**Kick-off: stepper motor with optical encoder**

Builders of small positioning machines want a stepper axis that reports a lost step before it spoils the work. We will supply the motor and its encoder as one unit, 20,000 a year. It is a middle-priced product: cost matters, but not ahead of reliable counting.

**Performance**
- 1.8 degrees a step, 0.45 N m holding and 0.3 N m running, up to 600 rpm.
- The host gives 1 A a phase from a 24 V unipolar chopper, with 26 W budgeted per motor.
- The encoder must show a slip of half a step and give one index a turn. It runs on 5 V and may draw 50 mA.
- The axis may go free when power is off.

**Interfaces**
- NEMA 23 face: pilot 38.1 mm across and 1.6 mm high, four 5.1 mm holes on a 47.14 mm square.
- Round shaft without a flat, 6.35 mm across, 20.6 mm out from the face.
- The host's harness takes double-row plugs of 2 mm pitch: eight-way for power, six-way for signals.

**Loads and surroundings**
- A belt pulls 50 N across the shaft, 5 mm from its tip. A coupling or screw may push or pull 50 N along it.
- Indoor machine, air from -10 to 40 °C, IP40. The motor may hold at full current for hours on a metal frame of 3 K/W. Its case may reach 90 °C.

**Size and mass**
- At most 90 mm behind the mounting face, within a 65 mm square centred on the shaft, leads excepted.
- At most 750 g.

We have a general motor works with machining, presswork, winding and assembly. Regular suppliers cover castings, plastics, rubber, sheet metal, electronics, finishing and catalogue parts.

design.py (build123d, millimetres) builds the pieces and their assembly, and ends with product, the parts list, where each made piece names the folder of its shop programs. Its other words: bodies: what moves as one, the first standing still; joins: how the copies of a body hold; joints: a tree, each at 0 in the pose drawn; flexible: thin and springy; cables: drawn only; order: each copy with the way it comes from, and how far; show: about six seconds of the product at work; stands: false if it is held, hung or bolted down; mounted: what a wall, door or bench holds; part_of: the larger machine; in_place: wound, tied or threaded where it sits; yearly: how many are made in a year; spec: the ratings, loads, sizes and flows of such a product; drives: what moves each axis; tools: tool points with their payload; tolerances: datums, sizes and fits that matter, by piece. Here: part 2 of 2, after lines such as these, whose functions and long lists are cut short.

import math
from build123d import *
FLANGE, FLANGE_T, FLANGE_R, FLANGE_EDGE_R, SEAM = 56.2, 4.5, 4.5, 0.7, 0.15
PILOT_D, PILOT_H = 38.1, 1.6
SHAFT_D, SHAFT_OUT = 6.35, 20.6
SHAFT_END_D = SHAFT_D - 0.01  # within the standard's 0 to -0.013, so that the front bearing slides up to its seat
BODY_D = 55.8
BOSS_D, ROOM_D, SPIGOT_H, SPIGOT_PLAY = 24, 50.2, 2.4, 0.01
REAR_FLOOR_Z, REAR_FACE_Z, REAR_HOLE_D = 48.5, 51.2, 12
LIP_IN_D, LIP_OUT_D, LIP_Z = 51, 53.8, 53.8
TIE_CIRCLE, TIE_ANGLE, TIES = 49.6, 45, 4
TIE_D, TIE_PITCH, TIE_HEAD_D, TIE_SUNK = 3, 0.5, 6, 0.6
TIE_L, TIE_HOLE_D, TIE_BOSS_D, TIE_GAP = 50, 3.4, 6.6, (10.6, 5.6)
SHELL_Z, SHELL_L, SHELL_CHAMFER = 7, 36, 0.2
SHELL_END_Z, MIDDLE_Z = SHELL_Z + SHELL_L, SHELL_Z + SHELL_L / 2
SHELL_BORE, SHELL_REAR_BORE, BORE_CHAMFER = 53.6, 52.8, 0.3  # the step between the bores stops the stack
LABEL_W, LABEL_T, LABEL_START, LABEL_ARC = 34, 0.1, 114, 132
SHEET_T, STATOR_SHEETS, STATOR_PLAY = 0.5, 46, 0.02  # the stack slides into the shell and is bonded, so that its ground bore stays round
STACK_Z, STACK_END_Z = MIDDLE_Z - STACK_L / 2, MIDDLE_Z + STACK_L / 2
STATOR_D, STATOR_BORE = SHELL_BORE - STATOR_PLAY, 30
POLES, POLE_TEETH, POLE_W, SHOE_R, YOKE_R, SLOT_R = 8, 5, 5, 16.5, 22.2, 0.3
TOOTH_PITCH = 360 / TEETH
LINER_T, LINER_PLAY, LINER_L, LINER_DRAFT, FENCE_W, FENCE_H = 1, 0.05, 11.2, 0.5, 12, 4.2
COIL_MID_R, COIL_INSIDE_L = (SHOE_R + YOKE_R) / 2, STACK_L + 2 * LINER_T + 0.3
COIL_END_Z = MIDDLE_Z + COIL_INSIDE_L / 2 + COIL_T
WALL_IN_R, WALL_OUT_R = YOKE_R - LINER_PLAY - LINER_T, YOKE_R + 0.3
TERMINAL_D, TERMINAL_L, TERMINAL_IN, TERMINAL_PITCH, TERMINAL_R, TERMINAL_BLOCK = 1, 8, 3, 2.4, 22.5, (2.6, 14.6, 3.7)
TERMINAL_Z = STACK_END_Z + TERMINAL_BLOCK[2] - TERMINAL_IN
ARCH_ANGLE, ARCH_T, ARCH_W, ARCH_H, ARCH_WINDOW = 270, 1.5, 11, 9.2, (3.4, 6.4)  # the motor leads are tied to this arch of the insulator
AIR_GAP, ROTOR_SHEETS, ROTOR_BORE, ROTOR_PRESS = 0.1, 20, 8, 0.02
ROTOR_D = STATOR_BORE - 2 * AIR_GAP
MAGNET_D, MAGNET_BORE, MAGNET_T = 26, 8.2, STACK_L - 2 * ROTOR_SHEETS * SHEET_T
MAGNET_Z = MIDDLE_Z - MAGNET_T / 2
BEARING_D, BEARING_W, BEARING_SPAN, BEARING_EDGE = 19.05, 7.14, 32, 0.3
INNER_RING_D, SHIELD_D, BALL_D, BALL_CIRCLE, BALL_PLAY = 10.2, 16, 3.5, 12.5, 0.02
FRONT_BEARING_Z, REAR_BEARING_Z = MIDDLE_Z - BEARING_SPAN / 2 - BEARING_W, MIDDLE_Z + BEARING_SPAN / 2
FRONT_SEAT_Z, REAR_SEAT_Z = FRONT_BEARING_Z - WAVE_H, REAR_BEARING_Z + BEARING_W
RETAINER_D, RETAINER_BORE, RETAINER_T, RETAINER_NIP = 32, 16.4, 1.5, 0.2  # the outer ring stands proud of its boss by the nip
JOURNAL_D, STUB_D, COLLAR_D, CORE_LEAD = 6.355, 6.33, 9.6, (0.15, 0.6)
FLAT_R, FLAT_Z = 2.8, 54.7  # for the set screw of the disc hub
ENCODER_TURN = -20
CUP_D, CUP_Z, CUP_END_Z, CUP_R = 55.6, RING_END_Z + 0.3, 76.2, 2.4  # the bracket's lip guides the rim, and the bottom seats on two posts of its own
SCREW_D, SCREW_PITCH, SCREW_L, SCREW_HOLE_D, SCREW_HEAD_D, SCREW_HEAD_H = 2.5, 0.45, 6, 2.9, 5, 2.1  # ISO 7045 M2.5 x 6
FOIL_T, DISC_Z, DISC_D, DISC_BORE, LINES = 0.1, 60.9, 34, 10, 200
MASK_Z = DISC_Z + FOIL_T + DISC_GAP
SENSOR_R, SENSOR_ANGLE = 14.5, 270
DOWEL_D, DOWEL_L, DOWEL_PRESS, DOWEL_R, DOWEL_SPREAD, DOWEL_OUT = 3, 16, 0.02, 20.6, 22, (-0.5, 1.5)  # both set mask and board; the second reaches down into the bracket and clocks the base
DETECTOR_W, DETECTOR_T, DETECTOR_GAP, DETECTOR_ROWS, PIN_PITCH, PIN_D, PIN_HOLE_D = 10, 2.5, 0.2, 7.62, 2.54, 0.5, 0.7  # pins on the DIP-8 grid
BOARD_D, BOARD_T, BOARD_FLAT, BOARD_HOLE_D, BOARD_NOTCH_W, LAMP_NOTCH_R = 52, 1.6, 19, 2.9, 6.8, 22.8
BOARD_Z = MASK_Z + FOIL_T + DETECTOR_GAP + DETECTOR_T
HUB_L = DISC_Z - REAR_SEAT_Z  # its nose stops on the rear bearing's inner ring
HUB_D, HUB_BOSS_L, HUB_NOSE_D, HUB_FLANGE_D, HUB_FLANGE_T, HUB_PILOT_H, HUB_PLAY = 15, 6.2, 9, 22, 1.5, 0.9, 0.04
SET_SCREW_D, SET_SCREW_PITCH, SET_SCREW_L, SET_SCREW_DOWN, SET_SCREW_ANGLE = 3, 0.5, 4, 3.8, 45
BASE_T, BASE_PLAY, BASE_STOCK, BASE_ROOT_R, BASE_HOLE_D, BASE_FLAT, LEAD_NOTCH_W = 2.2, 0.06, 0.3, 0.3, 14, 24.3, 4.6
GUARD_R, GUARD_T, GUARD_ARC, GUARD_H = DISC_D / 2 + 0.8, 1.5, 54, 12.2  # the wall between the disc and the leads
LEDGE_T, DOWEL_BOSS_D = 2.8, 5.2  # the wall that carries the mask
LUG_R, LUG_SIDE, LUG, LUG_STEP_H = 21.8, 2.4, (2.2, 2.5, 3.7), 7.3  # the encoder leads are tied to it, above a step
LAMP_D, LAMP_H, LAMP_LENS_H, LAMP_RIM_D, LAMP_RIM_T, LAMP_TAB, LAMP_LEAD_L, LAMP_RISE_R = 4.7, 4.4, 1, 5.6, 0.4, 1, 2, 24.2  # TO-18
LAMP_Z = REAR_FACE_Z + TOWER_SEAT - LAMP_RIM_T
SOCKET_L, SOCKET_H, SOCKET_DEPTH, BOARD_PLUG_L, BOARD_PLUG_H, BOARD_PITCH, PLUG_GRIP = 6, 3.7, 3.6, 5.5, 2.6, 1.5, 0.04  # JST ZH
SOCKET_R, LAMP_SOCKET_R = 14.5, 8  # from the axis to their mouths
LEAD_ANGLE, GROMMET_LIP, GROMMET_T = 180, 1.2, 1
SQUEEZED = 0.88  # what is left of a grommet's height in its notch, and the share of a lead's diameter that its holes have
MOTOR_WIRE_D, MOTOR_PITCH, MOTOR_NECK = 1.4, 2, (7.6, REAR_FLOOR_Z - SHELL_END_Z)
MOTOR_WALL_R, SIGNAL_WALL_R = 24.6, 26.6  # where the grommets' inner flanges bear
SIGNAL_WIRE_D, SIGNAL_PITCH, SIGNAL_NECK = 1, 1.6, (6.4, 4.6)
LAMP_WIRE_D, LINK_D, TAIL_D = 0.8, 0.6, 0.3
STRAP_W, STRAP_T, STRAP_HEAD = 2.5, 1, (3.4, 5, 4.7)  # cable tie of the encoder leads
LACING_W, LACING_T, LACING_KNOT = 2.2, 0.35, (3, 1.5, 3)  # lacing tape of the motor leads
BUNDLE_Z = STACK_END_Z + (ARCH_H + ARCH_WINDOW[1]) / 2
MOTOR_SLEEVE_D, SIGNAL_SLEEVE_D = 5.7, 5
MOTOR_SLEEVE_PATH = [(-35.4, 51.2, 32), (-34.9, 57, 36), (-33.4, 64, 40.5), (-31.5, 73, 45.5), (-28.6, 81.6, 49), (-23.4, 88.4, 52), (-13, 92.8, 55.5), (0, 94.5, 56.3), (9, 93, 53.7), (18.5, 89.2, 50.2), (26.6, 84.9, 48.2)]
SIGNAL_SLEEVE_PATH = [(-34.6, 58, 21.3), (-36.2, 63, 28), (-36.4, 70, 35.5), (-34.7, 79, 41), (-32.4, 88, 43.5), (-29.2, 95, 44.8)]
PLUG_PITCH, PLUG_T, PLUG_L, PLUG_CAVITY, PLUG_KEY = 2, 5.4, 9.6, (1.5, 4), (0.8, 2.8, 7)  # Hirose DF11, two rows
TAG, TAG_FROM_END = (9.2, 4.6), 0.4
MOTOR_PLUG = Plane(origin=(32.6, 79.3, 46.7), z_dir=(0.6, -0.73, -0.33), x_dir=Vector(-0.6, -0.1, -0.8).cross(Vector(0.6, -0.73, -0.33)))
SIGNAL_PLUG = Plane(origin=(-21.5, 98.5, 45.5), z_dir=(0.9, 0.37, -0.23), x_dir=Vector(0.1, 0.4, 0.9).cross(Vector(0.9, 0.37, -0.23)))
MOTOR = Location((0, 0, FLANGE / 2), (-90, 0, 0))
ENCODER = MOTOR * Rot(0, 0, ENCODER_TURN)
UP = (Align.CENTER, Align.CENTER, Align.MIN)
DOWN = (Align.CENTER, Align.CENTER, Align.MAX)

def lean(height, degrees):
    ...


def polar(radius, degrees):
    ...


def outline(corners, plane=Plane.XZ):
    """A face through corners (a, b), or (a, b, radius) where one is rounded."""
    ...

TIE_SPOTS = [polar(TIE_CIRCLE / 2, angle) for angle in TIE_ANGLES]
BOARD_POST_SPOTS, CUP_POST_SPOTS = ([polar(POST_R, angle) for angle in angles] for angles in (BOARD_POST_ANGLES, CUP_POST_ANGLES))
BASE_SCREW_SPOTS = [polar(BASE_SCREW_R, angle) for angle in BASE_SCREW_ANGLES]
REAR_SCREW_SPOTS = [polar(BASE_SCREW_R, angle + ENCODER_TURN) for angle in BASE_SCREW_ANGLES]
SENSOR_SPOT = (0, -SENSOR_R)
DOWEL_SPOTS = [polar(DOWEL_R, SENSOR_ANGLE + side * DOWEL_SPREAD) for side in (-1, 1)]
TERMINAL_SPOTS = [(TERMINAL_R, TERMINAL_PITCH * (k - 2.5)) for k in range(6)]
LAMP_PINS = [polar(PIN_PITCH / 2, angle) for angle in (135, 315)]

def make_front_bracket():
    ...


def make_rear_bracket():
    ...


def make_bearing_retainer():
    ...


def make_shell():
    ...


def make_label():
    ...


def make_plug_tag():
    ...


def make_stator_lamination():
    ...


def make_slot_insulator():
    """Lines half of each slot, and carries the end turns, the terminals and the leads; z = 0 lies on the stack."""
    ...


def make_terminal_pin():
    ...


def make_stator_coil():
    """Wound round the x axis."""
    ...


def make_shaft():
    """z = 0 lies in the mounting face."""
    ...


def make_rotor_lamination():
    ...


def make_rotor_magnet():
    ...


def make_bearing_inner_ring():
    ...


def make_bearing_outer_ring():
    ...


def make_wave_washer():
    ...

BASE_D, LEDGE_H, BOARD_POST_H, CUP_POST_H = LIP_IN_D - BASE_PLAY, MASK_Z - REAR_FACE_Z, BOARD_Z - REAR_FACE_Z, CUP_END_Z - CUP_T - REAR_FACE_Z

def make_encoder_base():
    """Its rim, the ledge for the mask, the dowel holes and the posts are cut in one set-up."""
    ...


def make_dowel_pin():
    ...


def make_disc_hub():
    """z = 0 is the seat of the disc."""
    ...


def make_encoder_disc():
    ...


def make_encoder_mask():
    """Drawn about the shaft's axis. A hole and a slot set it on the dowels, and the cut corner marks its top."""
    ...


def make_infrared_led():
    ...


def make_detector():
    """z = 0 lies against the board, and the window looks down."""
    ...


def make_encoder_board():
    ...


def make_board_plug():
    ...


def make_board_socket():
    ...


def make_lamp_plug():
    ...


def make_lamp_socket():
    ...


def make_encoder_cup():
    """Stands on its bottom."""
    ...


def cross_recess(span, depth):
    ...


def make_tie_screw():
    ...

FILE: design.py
def make_pan_screw():
    head, shank, recess = SCREW_HEAD_D / 2, SCREW_D / 2, cross_recess(2.8, 1.4)
    with BuildPart() as screw:
        revolve(outline([(0, SCREW_HEAD_H), (head, SCREW_HEAD_H, 1.2), (head, 0), (shank, 0), (shank, -SCREW_L + 0.3), (shank - 0.3, -SCREW_L), (0, -SCREW_L)]), Axis.Z)
        with Locations((0, 0, SCREW_HEAD_H)):
            add(recess, mode=Mode.SUBTRACT)
    return screw.part


def make_set_screw():
    with BuildPart() as screw:
        Cylinder(SET_SCREW_D / 2, SET_SCREW_L, align=DOWN)
        chamfer(screw.edges().group_by(Axis.Z)[0], 0.35)
        with BuildSketch():
            RegularPolygon(0.75, 6, major_radius=False)
        extrude(amount=-1.6, mode=Mode.SUBTRACT)
    return screw.part


# Leads

SIX = [(column, row) for row in (-0.5, 0.5) for column in (-1, 0, 1)]


def lead_grommet(neck, wall, outside, wire, pitch):
    """Drawn unsqueezed. Grips six leads and straddles a wall from the radius wall to outside; the origin lies amid the leads on the outer face of the wall."""
    width, height = neck
    with BuildPart() as grommet:
        with BuildSketch(), Locations((-outside, 0)):
            Circle(outside + GROMMET_T)
            Circle(outside, mode=Mode.SUBTRACT)
            with Locations((wall - GROMMET_LIP, 0)):
                Rectangle(outside - wall + GROMMET_LIP + GROMMET_T / 2, width, align=(Align.MIN, Align.CENTER))
                Rectangle(GROMMET_LIP, width + 2 * GROMMET_LIP, align=(Align.MIN, Align.CENTER))
            Rectangle(2 * outside, width + 2 * GROMMET_LIP, align=(Align.MIN, Align.CENTER), mode=Mode.INTERSECT)
        extrude(amount=height / SQUEEZED / 2, both=True)
        with Locations(Plane.YZ), Locations(*[(column * pitch, row * pitch) for column, row in SIX]):
            Hole(SQUEEZED * wire / 2)
    return grommet.part


def make_motor_lead_grommet():
    return lead_grommet(MOTOR_NECK, MOTOR_WALL_R, BODY_D / 2, MOTOR_WIRE_D, MOTOR_PITCH)


def make_encoder_lead_grommet():
    return lead_grommet(SIGNAL_NECK, SIGNAL_WALL_R, CUP_D / 2, SIGNAL_WIRE_D, SIGNAL_PITCH)


def cable_tie(length, width):
    """Drawn tight round leads and lug, which together are length by width; x = 0 is the inside of the loop at its head, and the tail is cut off."""
    with BuildPart() as tie:
        with BuildSketch(), Locations((-length / 2, 0)):
            RectangleRounded(length + 2 * STRAP_T, width + 2 * STRAP_T, STRAP_T)
            Rectangle(length, width, mode=Mode.SUBTRACT)
        extrude(amount=STRAP_W / 2, both=True)
        with BuildSketch(), Locations((0.2, 0)):
            RectangleRounded(*STRAP_HEAD[:2], STRAP_T, align=(Align.MIN, Align.CENTER))
        extrude(amount=STRAP_HEAD[2] / 2, both=True)
    return tie.part


MOTOR_LOOP_L = 3 * MOTOR_WIRE_D + ARCH_T - 2 * lean(ARCH_WINDOW[1], 2 * LINER_DRAFT)
OUTER_LANE_R = WALL_IN_R + lean(ARCH_WINDOW[1], 2 * LINER_DRAFT) - MOTOR_WIRE_D / 2


def make_motor_lead_tie():
    """Laced tight round leads and arch; x = 0 is the inside of the loop toward the shaft. The knot lies to the rear, so that the stator passes over rotor and retainer."""
    width = ARCH_H - ARCH_WINDOW[1]
    with BuildPart() as tie:
        with BuildSketch(), Locations((-MOTOR_LOOP_L / 2, 0)):
            RectangleRounded(MOTOR_LOOP_L + 2 * LACING_T, width + 2 * LACING_T, LACING_T)
            Rectangle(MOTOR_LOOP_L, width, mode=Mode.SUBTRACT)
        extrude(amount=LACING_W / 2, both=True)
        with BuildSketch(), Locations((-MOTOR_LOOP_L / 2, -(width + LACING_T) / 2)):  # knot
            RectangleRounded(*LACING_KNOT[:2], LACING_T, align=(Align.CENTER, Align.MAX))
        extrude(amount=LACING_KNOT[2] / 2, both=True)
    return tie.part


def make_encoder_lead_tie():
    return cable_tie(3 * SIGNAL_WIRE_D + LUG[1], LUG[0])


def crimp_plug(columns):
    """The leads enter at z = 0; two keys on the +y side let it go in one way only."""
    width = PLUG_PITCH * (columns + 1)
    with BuildPart() as plug:
        Box(width, PLUG_T, PLUG_L, align=UP)
        Box(width + 1.2, PLUG_T, 1.2, align=UP)  # finger lips
        with Locations((0, PLUG_T / 2, PLUG_L)), GridLocations(width - PLUG_KEY[0], 0, 2, 1):
            Box(*PLUG_KEY, align=DOWN)
        with GridLocations(PLUG_PITCH, PLUG_PITCH, columns, 2):
            Box(PLUG_CAVITY[0], PLUG_CAVITY[0], PLUG_CAVITY[1], align=UP, mode=Mode.SUBTRACT)
            with Locations((0, 0, PLUG_L)):
                Box(0.9, 0.9, 3, align=DOWN, mode=Mode.SUBTRACT)
        with Locations((0, -PLUG_T / 2, 0.65 * PLUG_L)), GridLocations(PLUG_PITCH, 0, columns, 1):  # windows of the contacts' latches
            Box(1, 1, 1.6, mode=Mode.SUBTRACT)
    return plug.part


def along(curve, step=1.5):
    count = math.ceil(curve.length / step)
    return [curve @ (k / count) for k in range(count + 1)]


def placed(place, points):
    return [(place * Pos(point)).position for point in points]


def bend(start, way_out, end, way_in):
    handle = 0.38 * (end - start).length
    return Edge.make_bezier(start, start + way_out * handle, end - way_in * handle, end)


def fade(part):
    """Falls smoothly from 1 to 0 while part goes from 0 to 1."""
    return (1 + math.cos(math.pi * min(part, 1))) / 2


def harness(grommet, pitch, wire, points, plug):
    """Six leads from the outer face of a grommet, side by side through their sleeve, into the cavities of a plug."""
    start, sleeve = Plane(grommet), Edge.make_spline([Vector(point) for point in points])
    mouth = start.origin + start.x_dir * GROMMET_T
    path = Wire([bend(mouth, start.x_dir, sleeve @ 0, sleeve % 0), sleeve, bend(sleeve @ 1, sleeve % 1, plug.origin, plug.z_dir)])
    count, side, frames = math.ceil(path.length / 1.5), start.y_dir, []
    for k in range(count + 1):
        way = path % (k / count)
        side = (side - way * side.dot(way)).normalized()
        frames.append((path @ (k / count), way, side))
    twist = math.pi + math.atan(side.cross(plug.x_dir).dot(plug.z_dir) / side.dot(plug.x_dir))
    leads = [[] for _ in SIX]
    for k, (middle, way, side) in enumerate(frames):
        across = side * math.cos(twist * k / count) + way.cross(side) * math.sin(twist * k / count)
        apart = wire + (pitch - wire) * fade(k / 7) + (PLUG_PITCH - wire) * fade((count - k) / 7)
        for lead, (column, row) in zip(leads, SIX):
            lead.append(middle + (across * column + way.cross(across) * row) * apart)
    return [lead + [lead[-1] + plug.z_dir * (PLUG_CAVITY[1] * k / 2) for k in (1, 2)] for lead in leads]


MOTOR_GROMMET = MOTOR * Rot(0, 0, LEAD_ANGLE) * Pos(BODY_D / 2, 0, SHELL_END_Z + MOTOR_NECK[1] / 2)
SIGNAL_GROMMET = ENCODER * Rot(0, 0, LEAD_ANGLE) * Pos(CUP_D / 2, 0, REAR_FACE_Z + SIGNAL_NECK[1] / 2)
MOTOR_TIE = MOTOR * Rot(0, 0, ARCH_ANGLE) * Pos(OUTER_LANE_R - 2.5 * MOTOR_WIRE_D, 0, BUNDLE_Z) * Rot(90, 0, 180)
SIGNAL_TIE = ENCODER * Pos(-LUG_R, LUG_SIDE + LUG[1], REAR_FACE_Z + LUG_STEP_H + STRAP_W / 2) * Rot(0, 0, 90)
TAIL_STARTS = [(20.4, 329), (19.2, 327), (19.4, -4), (19.4, 4), (19.4, 12), (20.4, 31)]  # radius and angle where the winding's end for each terminal leaves its coil


def motor_leads():
    """From the terminals in three lanes and two layers round the end turns, through the tie, and out by the grommet."""
    outside = harness(MOTOR_GROMMET, MOTOR_PITCH, MOTOR_WIRE_D, MOTOR_SLEEVE_PATH, MOTOR_PLUG.shift_origin(MOTOR_PLUG.origin + MOTOR_PLUG.x_dir * PLUG_PITCH / 2))
    leads = []
    for (column, row), rest in zip(SIX, outside):
        z, level = SHELL_END_Z + MOTOR_NECK[1] / 2 + row * MOTOR_PITCH, BUNDLE_Z + row * MOTOR_WIRE_D
        start, pin = Vector(GROMMET_LIP - MOTOR_WALL_R, -column * MOTOR_PITCH, z), Vector(*TERMINAL_SPOTS[2 * (1 - column) + (row > 0)], level - MOTOR_WIRE_D / 2)
        angles = range(LEAD_ANGLE + 16, round(math.degrees(math.atan2(pin.Y, pin.X))) + 340, 4)
        radius = OUTER_LANE_R + (column - 1) * MOTOR_WIRE_D
        lane = [Vector(*polar(radius - 0.5 * (1 - fade(abs(a - ARCH_ANGLE) / 40)), a), level + (z - level) * fade((a - angles[0]) / 60)) for a in angles]
        landing = Vector(*polar(1, angles[-1] + 70))
        way_in = bend(start, Vector(1, 0, 0), lane[0], Vector(*polar(1, angles[0] + 90)))
        way_out = bend(lane[-1], Vector(*polar(1, angles[-1] + 90)), pin - landing * (TERMINAL_D / 2), landing)
        leads.append(placed(MOTOR, (along(way_in) + lane[1:-1] + along(way_out))[::-1] + [start - Vector(3, 0, 0)]) + rest)
    return leads


def signal_leads():
    """From the board's plug down outside the guard, through the tie, and out by the grommet."""
    outside = harness(SIGNAL_GROMMET, SIGNAL_PITCH, SIGNAL_WIRE_D, SIGNAL_SLEEVE_PATH, SIGNAL_PLUG)
    wall, top, mouth = GROMMET_LIP - SIGNAL_WALL_R, BOARD_Z + BOARD_T + SOCKET_H / 2, SOCKET_DEPTH - SOCKET_R - BOARD_PLUG_L
    step = REAR_FACE_Z + LUG_STEP_H
    leads = []
    for (column, row), rest in zip(SIX, outside):
        z, rise = REAR_FACE_Z + SIGNAL_NECK[1] / 2 + row * SIGNAL_PITCH, -LUG_R - row * SIGNAL_WIRE_D
        low = along(FilletPolyline((wall, 0, z), (rise, 0, z), (rise, 0, step), radius=rise - wall - 0.05).wire(), 1)
        high = along(FilletPolyline((rise, 0, step + STRAP_W), (rise, 0, top), (mouth, 0, top), radius=4.5).wire(), 1)
        first, tied, last = -column * SIGNAL_PITCH, LUG_SIDE - (column + 1.5) * SIGNAL_WIRE_D, -(2 * column + row) * BOARD_PITCH
        inside = [Vector(p.X, b + (a - b) * fade(k / (len(run) - 1)), p.Z) for run, a, b in ((low, first, tied), (high, tied, last)) for k, p in enumerate(run)]
        leads.append(placed(ENCODER, [inside[-1] + Vector(2, 0, 0)] + inside[::-1] + [inside[0] - Vector(1.5, 0, 0)]) + rest)
    return leads


def lamp_leads():
    """From the lamp's pins out under the ledge, up outside it, and over the board into their plug."""
    low, top = LAMP_Z - LAMP_LEAD_L + LAMP_WIRE_D / 2, BOARD_Z + BOARD_T + SOCKET_H / 2
    end = SOCKET_DEPTH - LAMP_SOCKET_R - BOARD_PLUG_L + 2
    return [placed(ENCODER, along(FilletPolyline((x, y - SENSOR_R - PIN_D / 2, low), (x, -LAMP_RISE_R, low), (x, -LAMP_RISE_R, top), (x, end, top), radius=2.8).wire(), 1))
            for pin, y in LAMP_PINS for x in [math.copysign(BOARD_PITCH / 2, pin)]]


def winding_tails():
    """The ends of both phases, from their coils over the insulator's wall to the foot of each terminal."""
    tails = []
    for (radius, angle), spot in zip(TAIL_STARTS, TERMINAL_SPOTS):
        start, pin = Vector(*polar(radius, angle), COIL_END_Z + TAIL_D / 2), Vector(*spot, STACK_END_Z + FENCE_H + 2 * TAIL_D)
        way = (pin - start).normalized()
        tails.append(placed(MOTOR, along(Edge.make_line(start, pin - way * (TERMINAL_D / 2)))))
    return tails


def coil_links():
    heights = [0, 0.4, 0.6, 0.6, 0.6, 0.6, 0.6, 0.4, 0]
    return [placed(MOTOR, [(*polar(COIL_MID_R + (1.4 if pole % 2 else -1.4), 360 / POLES * pole + 5 + 10 * k), COIL_END_Z + LINK_D / 2 + h) for k, h in enumerate(heights)]) for pole in range(POLES)]


def cable(d, finish, points):
    ways = [(points[min(k + 1, len(points) - 1)] - points[max(k - 1, 0)]).normalized() for k in range(len(points))]
    return {"d": d, "finish": finish, "through": [["stator", [round(v, 2) for v in point], [round(v, 3) for v in way]] for point, way in zip(points, ways)]}


def at(z, turn=0):
    return MOTOR * Pos(0, 0, z) * Rot(0, 0, turn)


FLIP, ROTOR_TURN = Rot(180, 0, 0), ENCODER_TURN + SET_SCREW_ANGLE

if __name__ == "__main__":
    stator_sheet, rotor_sheet, insulator, coil = make_stator_lamination(), make_rotor_lamination(), make_slot_insulator(), make_stator_coil()
    inner_ring, outer_ring, terminal = make_bearing_inner_ring(), make_bearing_outer_ring(), make_terminal_pin()
    tie_screw, pan_screw, dowel = make_tie_screw(), make_pan_screw(), make_dowel_pin()
    assembly = Compound(children=[
        at(0) * make_front_bracket(),  # Front bracket-1
        at(SHELL_END_Z) * make_rear_bracket(),  # Rear bracket-1
        at(SHELL_Z) * make_shell(),  # Shell-1
        at(MIDDLE_Z - LABEL_W / 2, LABEL_START) * make_label(),  # Label-1
        *[at(STACK_Z + k * SHEET_T) * stator_sheet for k in range(STATOR_SHEETS)],  # Stator lamination
        at(STACK_Z, 180) * FLIP * insulator,  # Slot insulator-1
        at(STACK_END_Z) * insulator,  # Slot insulator-2
        *[at(MIDDLE_Z, 360 / POLES * k) * Pos(COIL_MID_R) * coil for k in range(POLES)],  # Stator coil
        *[at(TERMINAL_Z) * Pos(spot) * terminal for spot in TERMINAL_SPOTS],  # Terminal pin
        MOTOR_TIE * make_motor_lead_tie(),  # Motor lead tie-1
        *[at(TIE_SUNK) * Pos(spot) * FLIP * tie_screw for spot in TIE_SPOTS],  # Tie screw
        at(0, ROTOR_TURN) * make_shaft(),  # Shaft-1
        *[at(STACK_Z + (k + 1) * SHEET_T, ROTOR_TURN) * FLIP * rotor_sheet for k in range(ROTOR_SHEETS)],  # Rotor lamination
        *[at(MAGNET_Z + MAGNET_T + k * SHEET_T, ROTOR_TURN + TOOTH_PITCH / 2) * rotor_sheet for k in range(ROTOR_SHEETS)],  # Rotor lamination
        at(MAGNET_Z) * make_rotor_magnet(),  # Rotor magnet-1
        *[at(z) * inner_ring for z in (FRONT_BEARING_Z, REAR_BEARING_Z)],  # Bearing inner ring
        *[at(z) * outer_ring for z in (FRONT_BEARING_Z, REAR_BEARING_Z)],  # Bearing outer ring
        at(FRONT_SEAT_Z) * make_wave_washer(),  # Wave washer-1
        at(REAR_BEARING_Z - RETAINER_T) * make_bearing_retainer(),  # Bearing retainer-1
        *[at(REAR_BEARING_Z - RETAINER_T) * Pos(spot) * FLIP * pan_screw for spot in REAR_SCREW_SPOTS],  # Pan screw, thread lock
        at(REAR_FACE_Z, ENCODER_TURN) * make_encoder_base(),  # Encoder base-1
        *[at(REAR_FACE_Z - out, ENCODER_TURN) * Pos(spot) * dowel for spot, out in zip(DOWEL_SPOTS, DOWEL_OUT)],  # Dowel pin
        *[at(REAR_FACE_Z + BASE_T, ENCODER_TURN) * Pos(spot) * pan_screw for spot in BASE_SCREW_SPOTS],  # Pan screw, thread lock
        at(LAMP_Z, ENCODER_TURN) * Pos(SENSOR_SPOT) * make_infrared_led(),  # Infrared LED-1
        at(DISC_Z, ROTOR_TURN) * make_disc_hub(),  # Disc hub-1
        at(DISC_Z - SET_SCREW_DOWN, ROTOR_TURN) * Pos(FLAT_R + SET_SCREW_L) * Rot(0, 90, 0) * make_set_screw(),  # Set screw, thread lock-1
        at(DISC_Z, ENCODER_TURN) * make_encoder_disc(),  # Encoder disc-1
        at(MASK_Z, ENCODER_TURN) * make_encoder_mask(),  # Encoder mask-1
        at(BOARD_Z, ENCODER_TURN) * Pos(SENSOR_SPOT) * make_detector(),  # Detector-1
        at(BOARD_Z, ENCODER_TURN) * make_encoder_board(),  # Encoder board-1
        at(BOARD_Z + BOARD_T, ENCODER_TURN) * Pos(-SOCKET_R) * make_board_socket(),  # Board socket-1
        at(BOARD_Z + BOARD_T, ENCODER_TURN) * Pos(-SOCKET_R) * make_board_plug(),  # Board plug-1
        at(BOARD_Z + BOARD_T, ENCODER_TURN + SENSOR_ANGLE - 180) * Pos(-LAMP_SOCKET_R) * make_lamp_socket(),  # Lamp socket-1
        at(BOARD_Z + BOARD_T, ENCODER_TURN + SENSOR_ANGLE - 180) * Pos(-LAMP_SOCKET_R) * make_lamp_plug(),  # Lamp plug-1
        *[at(BOARD_Z + BOARD_T, ENCODER_TURN) * Pos(spot) * pan_screw for spot in BOARD_POST_SPOTS],  # Pan screw, thread lock
        SIGNAL_TIE * make_encoder_lead_tie(),  # Encoder lead tie-1
        at(CUP_END_Z, ENCODER_TURN) * FLIP * make_encoder_cup(),  # Encoder cup-1
        *[at(CUP_END_Z, ENCODER_TURN) * Pos(spot) * pan_screw for spot in CUP_POST_SPOTS],  # Pan screw, thread lock
        MOTOR_GROMMET * make_motor_lead_grommet(),  # Motor lead grommet-1
        SIGNAL_GROMMET * make_encoder_lead_grommet(),  # Encoder lead grommet-1
        MOTOR_PLUG.location * crimp_plug(4),  # Motor plug-1
        MOTOR_PLUG.location * Pos(0, -PLUG_T / 2, TAG_FROM_END + TAG[1] / 2) * Rot(90, 0, 0) * make_plug_tag(),  # Plug tag-1
        SIGNAL_PLUG.location * crimp_plug(3),  # Encoder plug-1
    ])


def copies(name, first, last):
    return [f"{name}-{k}" for k in range(first, last + 1)]


def put(names, way, travel):
    return {"put": names, "from": list(way), "travel": travel}


def stacked(names):
    return [{"put": names[:1]}] + [put([name], REAR, 3) for name in names[1:]]


def interlocked(names):
    return [[a, b, "crimp"] for a, b in zip(names, names[1:])]


def thread(male, d, pitch, start, end):
    return {"male": male, "d": d, "pitch": pitch, "from": list(start), "to": list(end)}


def skin(d, z):
    return [d / 2, 0, z]


def fit(d, z, size, position=None):
    return {"at": skin(d, z), "size": size} | ({"position": position} if position else {})


def placed_face(x, y, z, place):
    return {"at": [x, y, z], "place": place}


def encoder_way(degrees):
    x, y = polar(1, degrees + ENCODER_TURN)
    return x, 0, -y


FRONT, REAR = (0, -1, 0), (0, 1, 0)
STATOR_STACK, COILS = copies("Stator lamination", 1, STATOR_SHEETS), copies("Stator coil", 1, POLES)
NORTH, SOUTH = copies("Rotor lamination", 1, ROTOR_SHEETS), copies("Rotor lamination", ROTOR_SHEETS + 1, 2 * ROTOR_SHEETS)
BEARING = "ball bearing R4A ZZ, 6.35 x 19.05 x 7.14, radial clearance MC5"  # the wide class, which still runs free when pressed on the shaft and hot
YELLOW_ZINC = "#b2ae66 zinc"
CABLE_TIE = {"bought": "cable tie 2.5 x 100, nylon 46, 150 C, 80 N", "material": "pa46", "finish": "natural white nylon", "grams": 0.15, "flexible": True}
TERMINALS, DOWELS = copies("Terminal pin", 1, 6), copies("Dowel pin", 1, 2)

product = {
    "name": "Size 23 hybrid stepper motor with optical encoder",
    "yearly": 20000,
    "pieces": {
        "Front bracket": {"folder": "front_bracket", "material": "aluminium A380", "finish": "aluminium"},
        "Rear bracket": {"folder": "rear_bracket", "material": "aluminium A380", "finish": "aluminium"},
        "Shell": {"folder": "shell", "material": "mild steel S235", "finish": "#728381 paint"},
        "Label": {"folder": "label", "material": "PET", "finish": "#d5dcda plastic", "flexible": True},
        "Plug tag": {"folder": "plug_tag", "material": "PET", "finish": "#a3abb5 plastic", "flexible": True},
        "Stator lamination": {"folder": "stator_lamination", "material": "electrical steel M400-50A", "finish": "steel"},
        "Slot insulator": {"folder": "slot_insulator", "material": "PA6-GF30", "finish": "white plastic"},
        "Stator coil": {"bought": "enamelled copper winding wire 0.265 mm, solderable, class F, 2 x 55 turns, 1 A", "material": "copper", "finish": "copper", "grams": 4.1},
        "Terminal pin": {"bought": "bobbin terminal pin 1 x 8 with swaged barb, tinned phosphor bronze, 3 A", "material": "phosphor bronze", "finish": "tin", "grams": 0.05},
        "Motor lead tie": {"bought": "braided polyester lacing tape 2.2 x 0.35, class F, 220 N", "material": "polyester", "finish": "natural white plastic", "grams": 0.05, "flexible": True},
        "Tie screw": {"bought": "countersunk cross-recess screw JIS B 1111 M3 x 50, head 6, yellow zinc", "material": "steel", "finish": "brass", "grams": 2.4,
                      "threads": [thread(True, TIE_D, TIE_PITCH, (0, 0, -TIE_L / 2), (0, 0, -TIE_L))]},
        "Shaft": {"folder": "shaft", "material": "stainless steel 303", "finish": "stainless steel"},
        "Rotor lamination": {"folder": "rotor_lamination", "material": "electrical steel M400-50A", "finish": "steel"},
        "Rotor magnet": {"bought": "ring magnet 26 x 8.2 x 3, magnetised along, neodymium N35SH, 150 C", "material": "neodymium magnet", "finish": "nickel", "grams": 10.7},
        "Bearing inner ring": {"bought": BEARING, "material": "bearing steel 100Cr6", "finish": "steel", "grams": 2.4},
        "Bearing outer ring": {"bought": BEARING, "material": "bearing steel 100Cr6", "finish": "dark grey steel", "grams": 6.6},
        "Wave washer": {"bought": "wave spring washer for a bore of 19, 18.6 x 14 x 0.2, 25 N", "material": "spring steel", "finish": "bright steel", "grams": 0.18, "flexible": True},
        "Bearing retainer": {"folder": "bearing_retainer", "material": "galvanised steel DX51D", "finish": "zinc steel"},
        "Encoder base": {"folder": "encoder_base", "material": "zinc", "finish": "zinc"},
        "Dowel pin": {"bought": "hardened dowel pin 3 m6 x 16, steel, ISO 8734", "material": "hardened steel, 60 HRC", "finish": "ground steel", "grams": 0.88},
        "Pan screw, thread lock": {"bought": "ISO7045 M2.5x6"},
        "Infrared LED": {"bought": "infrared LED 880 nm, TO-18 with collimating lens and isolated can, 1.5 V 20 mA", "material": "steel", "finish": "nickel", "grams": 0.3},
        "Disc hub": {"folder": "disc_hub", "material": "aluminium 6061-T6", "finish": "aluminium"},
        "Set screw, thread lock": {"bought": "ISO4026 M3x4"},
        "Encoder disc": {"bought": "photo-etched code wheel 34 x 10 x 0.1, 200 lines and index, burr-free, flat within 0.03", "material": "stainless steel 304", "finish": "stainless steel", "grams": 0.55},
        "Encoder mask": {"bought": "photo-etched mask sold with the 200-line code wheel, 0.1 thick, burr-free, flat within 0.02", "material": "stainless steel 304", "finish": "stainless steel", "grams": 0.12},
        "Detector": {"bought": "photodiode array for encoders, five cells, case 10 x 10 x 2.5, pins on the DIP-8 grid, 5 V", "material": "epoxy", "finish": "black plastic", "grams": 0.5},
        "Encoder board": {"folder": "encoder_board", "material": "FR4", "finish": "green plastic"},
        "Board socket": {"bought": "JST S6B-ZR-SM4A socket, 6 ways, 1.5 mm, 1 A", "material": "PA6", "finish": "#e6dfc8 plastic", "grams": 0.3},
        "Board plug": {"bought": "JST ZHR-6 plug with crimp contacts, 1.5 mm, 1 A", "material": "PA6", "finish": "white plastic", "grams": 0.2},
        "Lamp socket": {"bought": "JST S2B-ZR-SM4A socket, 2 ways, 1.5 mm, 1 A", "material": "PA6", "finish": "#e6dfc8 plastic", "grams": 0.15},
        "Lamp plug": {"bought": "JST ZHR-2 plug with crimp contacts, 1.5 mm, 1 A", "material": "PA6", "finish": "white plastic", "grams": 0.08},
        "Encoder lead tie": CABLE_TIE,
        "Encoder cup": {"folder": "encoder_cup", "material": "steel DC01", "finish": YELLOW_ZINC},
        "Motor lead grommet": {"folder": "motor_grommet", "material": "rubber EPDM", "finish": "#ddd8b0 rubber"},
        "Encoder lead grommet": {"folder": "encoder_grommet", "material": "rubber EPDM", "finish": "#ddd8b0 rubber"},
        "Motor plug": {"bought": "Hirose DF11-8DS-2C plug with crimp contacts, 8 ways, 2 mm, 2 A", "material": "PA6", "finish": "#e9efe6 plastic", "grams": 0.7},
        "Encoder plug": {"bought": "Hirose DF11-6DS-2C plug with crimp contacts, 6 ways, 2 mm, 2 A", "material": "PA6", "finish": "#d5d8c8 plastic", "grams": 0.6},
    },
    "bodies": {
        "stator": ["Front bracket-1"],
        "rotor": ["Shaft-1", *NORTH, *SOUTH, "Rotor magnet-1", *copies("Bearing inner ring", 1, 2), "Disc hub-1", "Set screw, thread lock-1", "Encoder disc-1"],
    },
    "joins": [
        *interlocked(STATOR_STACK), *[[sheet, "Shell-1", "glue"] for sheet in STATOR_STACK[:-2]],  # retaining compound for 180 C; the last two lie over the shell's relief
        *[[name, f"Slot insulator-{k}", "tie"] for name in COILS for k in (1, 2)],
        *[[pin, "Slot insulator-2", "press"] for pin in TERMINALS], ["Motor lead tie-1", "Slot insulator-2", "tie"], ["Encoder lead tie-1", "Encoder base-1", "tie"],
        *interlocked(NORTH), *interlocked(SOUTH), [NORTH[-1], "Rotor magnet-1", "glue"], [SOUTH[0], "Rotor magnet-1", "glue"],
        *[[sheet, "Shaft-1", "press"] for sheet in NORTH + SOUTH[:-2]],  # the last two lie over the shaft's undercut
        ["Bearing inner ring-1", "Shaft-1", "press"], ["Bearing inner ring-2", "Shaft-1", "press"], *[[pin, "Encoder base-1", "press"] for pin in DOWELS],
        ["Label-1", "Shell-1", "glue"], ["Plug tag-1", "Motor plug-1", "glue"],
        ["Infrared LED-1", "Encoder base-1", "glue"], ["Encoder disc-1", "Disc hub-1", "glue"], ["Encoder mask-1", "Encoder base-1", "glue"],
        *[[name, "Encoder board-1", "solder"] for name in ("Detector-1", "Board socket-1", "Lamp socket-1")],
        ["Board plug-1", "Board socket-1", "press"], ["Lamp plug-1", "Lamp socket-1", "press"],  # held by their contacts and a friction lock, and pulled out by hand
    ],

    "joints": [{"name": "shaft", "type": "hinge", "on": "stator", "moves": "rotor", "at": [0, MIDDLE_Z, FLANGE / 2], "axis": list(FRONT)}],
    "drives": [{"joint": "shaft", "by": ["Stator coil-1", "Rotor magnet-1"], "rated": 0.3, "peak": 0.45, "speed": 3600, "brake": False}],  # peak is the holding torque; on 24 V about 0.27 N m is left at full speed
    "tools": [{"on": "Shaft-1", "at": [0, -SHAFT_OUT + 5, FLANGE / 2], "payload_kg": 5}],
    # Motor rail: 24 V from the host's unipolar chopper, which holds 1 A a phase (5.1 V across 5.1 ohms); the host's stop button cuts it. Leads AWG 24 for 125 C, motor plug 2 A.
    #   Phase A runs bifilar through coils 1, 3, 5, 7: red, black (centre tap), red-white. Phase B through coils 8, 6, 4, 2: green, white (centre tap), green-white.
    #   Each lead and each end of the winding is wrapped and soldered on its terminal pin; a tie holds the leads to the insulator, so that no pull reaches the joints.
    # Encoder rail: 5 V, 35 mA from the host's controller, by the encoder plug, leads AWG 28 and the board's socket: 5 V red, 0 V black, A blue, B green, index yellow, frame grey.
    #   A tie holds these leads to the base, outside the guard. The board feeds the LED with 16 mA by the lamp plug, and reads the detector, which is soldered to it. There is no brake, fan or other sensor.
    "cables": [
        *[cable(MOTOR_WIRE_D, f"{colour} plastic", points) for colour, points in zip(("#c02850", "#e8c4c8", "#3fae78", "#bfe3cf", "black", "white"), motor_leads())],
        *[cable(SIGNAL_WIRE_D, f"{colour} plastic", points) for colour, points in zip(("red", "blue", "yellow", "black", "green", "grey"), signal_leads())],
        *[cable(d, "#22282b rubber", along(Edge.make_spline([Vector(point) for point in path]), 5)) for d, path in ((MOTOR_SLEEVE_D, MOTOR_SLEEVE_PATH), (SIGNAL_SLEEVE_D, SIGNAL_SLEEVE_PATH))],
        *[cable(LAMP_WIRE_D, f"{colour} plastic", points) for colour, points in zip(("black", "red"), lamp_leads())],
        *[cable(LINK_D, "copper", points) for points in coil_links()],
        *[cable(TAIL_D, "copper", points) for points in winding_tails()],
    ],
    "order": [
        {"group": "stack", "steps": [
            *stacked(STATOR_STACK), put(["Slot insulator-1"], FRONT, 15), put(["Slot insulator-2"], REAR, 15), put(TERMINALS, REAR, 6), {"put": COILS, "in_place": "wound"},
            {"put": ["Motor lead tie-1"], "in_place": "tied"}]},  # with the leads soldered to the pins; the coils are then trickle-varnished, which no step lists
        {"group": "stator", "steps": [{"put": ["Shell-1"]}, put(["@stack"], FRONT, 45)]},  # adhesive goes on the seat only, behind the front register
        {"group": "north half", "steps": stacked(NORTH)},
        {"group": "south half", "steps": stacked(SOUTH)},
        {"group": "rotor", "steps": [
            {"put": ["Shaft-1"]}, put(["@south half"], FRONT, 60), put(["Rotor magnet-1"], FRONT, 50), put(["@north half"], FRONT, 50),
            put(["Bearing inner ring-1", "Bearing outer ring-1"], FRONT, 35)]},
        {"group": "front", "steps": [{"put": ["Front bracket-1"]}, put(["Wave washer-1"], REAR, 12)]},
        {"group": "base", "steps": [{"put": ["Encoder base-1"]}, put(DOWELS, REAR, 15), put(["Infrared LED-1"], FRONT, 12)]},  # the LED comes with its leads and plug
        {"group": "disc", "steps": [{"put": ["Disc hub-1"]}, put(["Encoder disc-1"], REAR, 5)]},
        {"group": "board", "steps": [{"put": ["Encoder board-1"]}, put(["Board socket-1", "Lamp socket-1"], REAR, 5), put(["Detector-1"], FRONT, 6)]},
        {"put": ["Rear bracket-1"]},
        put(["Bearing inner ring-2", "Bearing outer ring-2"], FRONT, 12),
        put(["Bearing retainer-1"], FRONT, 6),
        put(copies("Pan screw, thread lock", 1, 3), FRONT, 10),
        put(["@rotor"], FRONT, 30),  # pressed in while a sleeve backs the inner ring through the bracket's hole
        put(["Motor lead grommet-1"], FRONT, 12),  # it hangs on the stator's leads, and goes in just ahead of the stator
        put(["@stator"], FRONT, 70),
        put(["@front"], FRONT, 35),
        put(copies("Tie screw", 1, TIES), FRONT, 55),  # then the rotor is magnetised in place
        put(["@base"], REAR, 15),
        put(copies("Pan screw, thread lock", 4, 6), REAR, 25),
        put(["@disc"], REAR, 30),
        put(["Set screw, thread lock-1"], encoder_way(SET_SCREW_ANGLE), 28),
        put(["Encoder mask-1"], REAR, 16),
        put(["@board"], REAR, 16),
        put(copies("Pan screw, thread lock", 7, 9), REAR, 16),
        put(["Lamp plug-1"], encoder_way(SENSOR_ANGLE), 24),
        put(["Board plug-1"], encoder_way(LEAD_ANGLE), 18),  # its leads come threaded through their grommet and sleeve
        put(["Encoder lead grommet-1"], REAR, 25),
        {"put": ["Encoder lead tie-1"], "in_place": "tied"},
        put(["Encoder cup-1"], REAR, 30),
        put(copies("Pan screw, thread lock", 10, 11), REAR, 10),
        put(["Label-1"], (-1, 0, 0), 25),
        put(["Motor plug-1"], MOTOR_PLUG.z_dir, 10),
        put(["Plug tag-1"], -MOTOR_PLUG.y_dir, 5),
        put(["Encoder plug-1"], SIGNAL_PLUG.z_dir, 10),
    ],
    "tolerances": {  # the fits that centre the rotor in its air gap, those that are pressed, and the sizes that set the mask to the disc
        "Front bracket": {"datums": [[BODY_D / 2 - 0.7, 0, SHELL_Z], skin(SHELL_BORE - SPIGOT_PLAY, SHELL_Z + 1)],
                          "features": [fit(SHELL_BORE - SPIGOT_PLAY, SHELL_Z + 1, "js6"), fit(BEARING_D, FLANGE_T, "H6", 0.02), fit(PILOT_D, -PILOT_H / 2, "h8", 0.05)]},
        "Rear bracket": {"datums": [[BODY_D / 2 - 0.7, 0, 0], skin(SHELL_REAR_BORE - SPIGOT_PLAY, -1)],
                         "features": [fit(SHELL_REAR_BORE - SPIGOT_PLAY, -1, "js6"), fit(BEARING_D, 1, "H6", 0.02), fit(LIP_IN_D, LIP_Z - SHELL_END_Z - 1, "JS7", 0.04),
                                      placed_face(SHIELD_D / 2, 0, REAR_SEAT_Z - SHELL_END_Z, 0.02), placed_face(SHIELD_D / 2, 0, REAR_FACE_Z - SHELL_END_Z, 0.02)]},
        "Shell": {"datums": [[BODY_D / 2 - 0.5, 0, 0], skin(SHELL_BORE, SHELL_L / 2)],
                  "features": [fit(SHELL_BORE, SHELL_L / 2, "JS6"), fit(SHELL_REAR_BORE, SHELL_L - 2, "JS6", 0.022)]},
        "Stator lamination": {"datums": [[YOKE_R, 0, 0], skin(STATOR_D, SHEET_T / 2)], "features": [fit(STATOR_D, SHEET_T / 2, "js5"), fit(STATOR_BORE, SHEET_T / 2, "H6", 0.01)]},
        "Rotor lamination": {"datums": [[0, ROTOR_BORE, 0], skin(ROTOR_BORE, SHEET_T / 2)], "features": [fit(ROTOR_BORE, SHEET_T / 2, "JS5"), fit(ROTOR_D, SHEET_T / 2, "h6", 0.01)]},
        "Shaft": {"datums": [[COLLAR_D / 2 - 0.4, 0, STACK_END_Z], skin(ROTOR_BORE + ROTOR_PRESS, MIDDLE_Z)],
                  "features": [fit(ROTOR_BORE + ROTOR_PRESS, MIDDLE_Z, "js5"), fit(SHAFT_END_D, -SHAFT_OUT / 2, "js5"),
                               *[fit(JOURNAL_D, z + BEARING_W / 2, "js5", 0.008) for z in (FRONT_BEARING_Z, REAR_BEARING_Z)], fit(STUB_D, REAR_FACE_Z, "js5", 0.008)]},
        "Disc hub": {"datums": [[HUB_NOSE_D / 2 - 0.6, 0, -HUB_L], skin(SHAFT_D, -HUB_BOSS_L - 2)],
                     "features": [fit(SHAFT_D, -HUB_BOSS_L - 2, "H7"), fit(DISC_BORE - HUB_PLAY, HUB_PILOT_H / 3, "js8", 0.02), placed_face(HUB_D / 2, 0, 0, 0.02)]},
        "Encoder base": {"datums": [[BASE_HOLE_D, 0, 0], skin(BASE_D, BASE_T - 0.5)],
                         "features": [fit(BASE_D, BASE_T - 0.5, "js8"), placed_face(0, -GUARD_R - LEDGE_T / 2, LEDGE_H, 0.02),
                                      *[{"at": [x, y, LEDGE_H / 2], "size": "H7", "position": 0.04} for x, y in DOWEL_SPOTS]]},
    },
    "show": [{"move": {"shaft": 90}, "seconds": 1}, {"move": {"shaft": 180}, "seconds": 1}, {"move": {"shaft": 720}, "seconds": 2, "steady": True}, {"move": {"shaft": 0}, "seconds": 2}],
    "stands": False,
    "mounted": ["Front bracket-1"],
    "part_of": "positioning axis of a machine",
    "spec": {
        "grams": 640,
        "volts": 24, "watts": 26, "ip": 40, "rpm": 600,  # holding with both phases at 1 A takes 10 W cold and 14 W hot
        "celsius": [-10, 90], "ambient": 70,  # limit of the motor's case, and the air under the cup; bolted to a metal frame (3 K/W) in air of 40 C, the case holds at 82 C and the winding at 115 C
        "mates": [["Front bracket-1", "NEMA 23"]],
        "loads": [{"joint": "shaft", "newton_metres": 0.45}, {"on": "Shaft-1", "newtons": 50, "way": [0, 0, -1], "at": [0, -SHAFT_OUT + 5, FLANGE / 2]},
                  {"on": "Shaft-1", "newtons": 50, "way": list(FRONT), "at": [0, -SHAFT_OUT + 5, FLANGE / 2]}],
    },
}
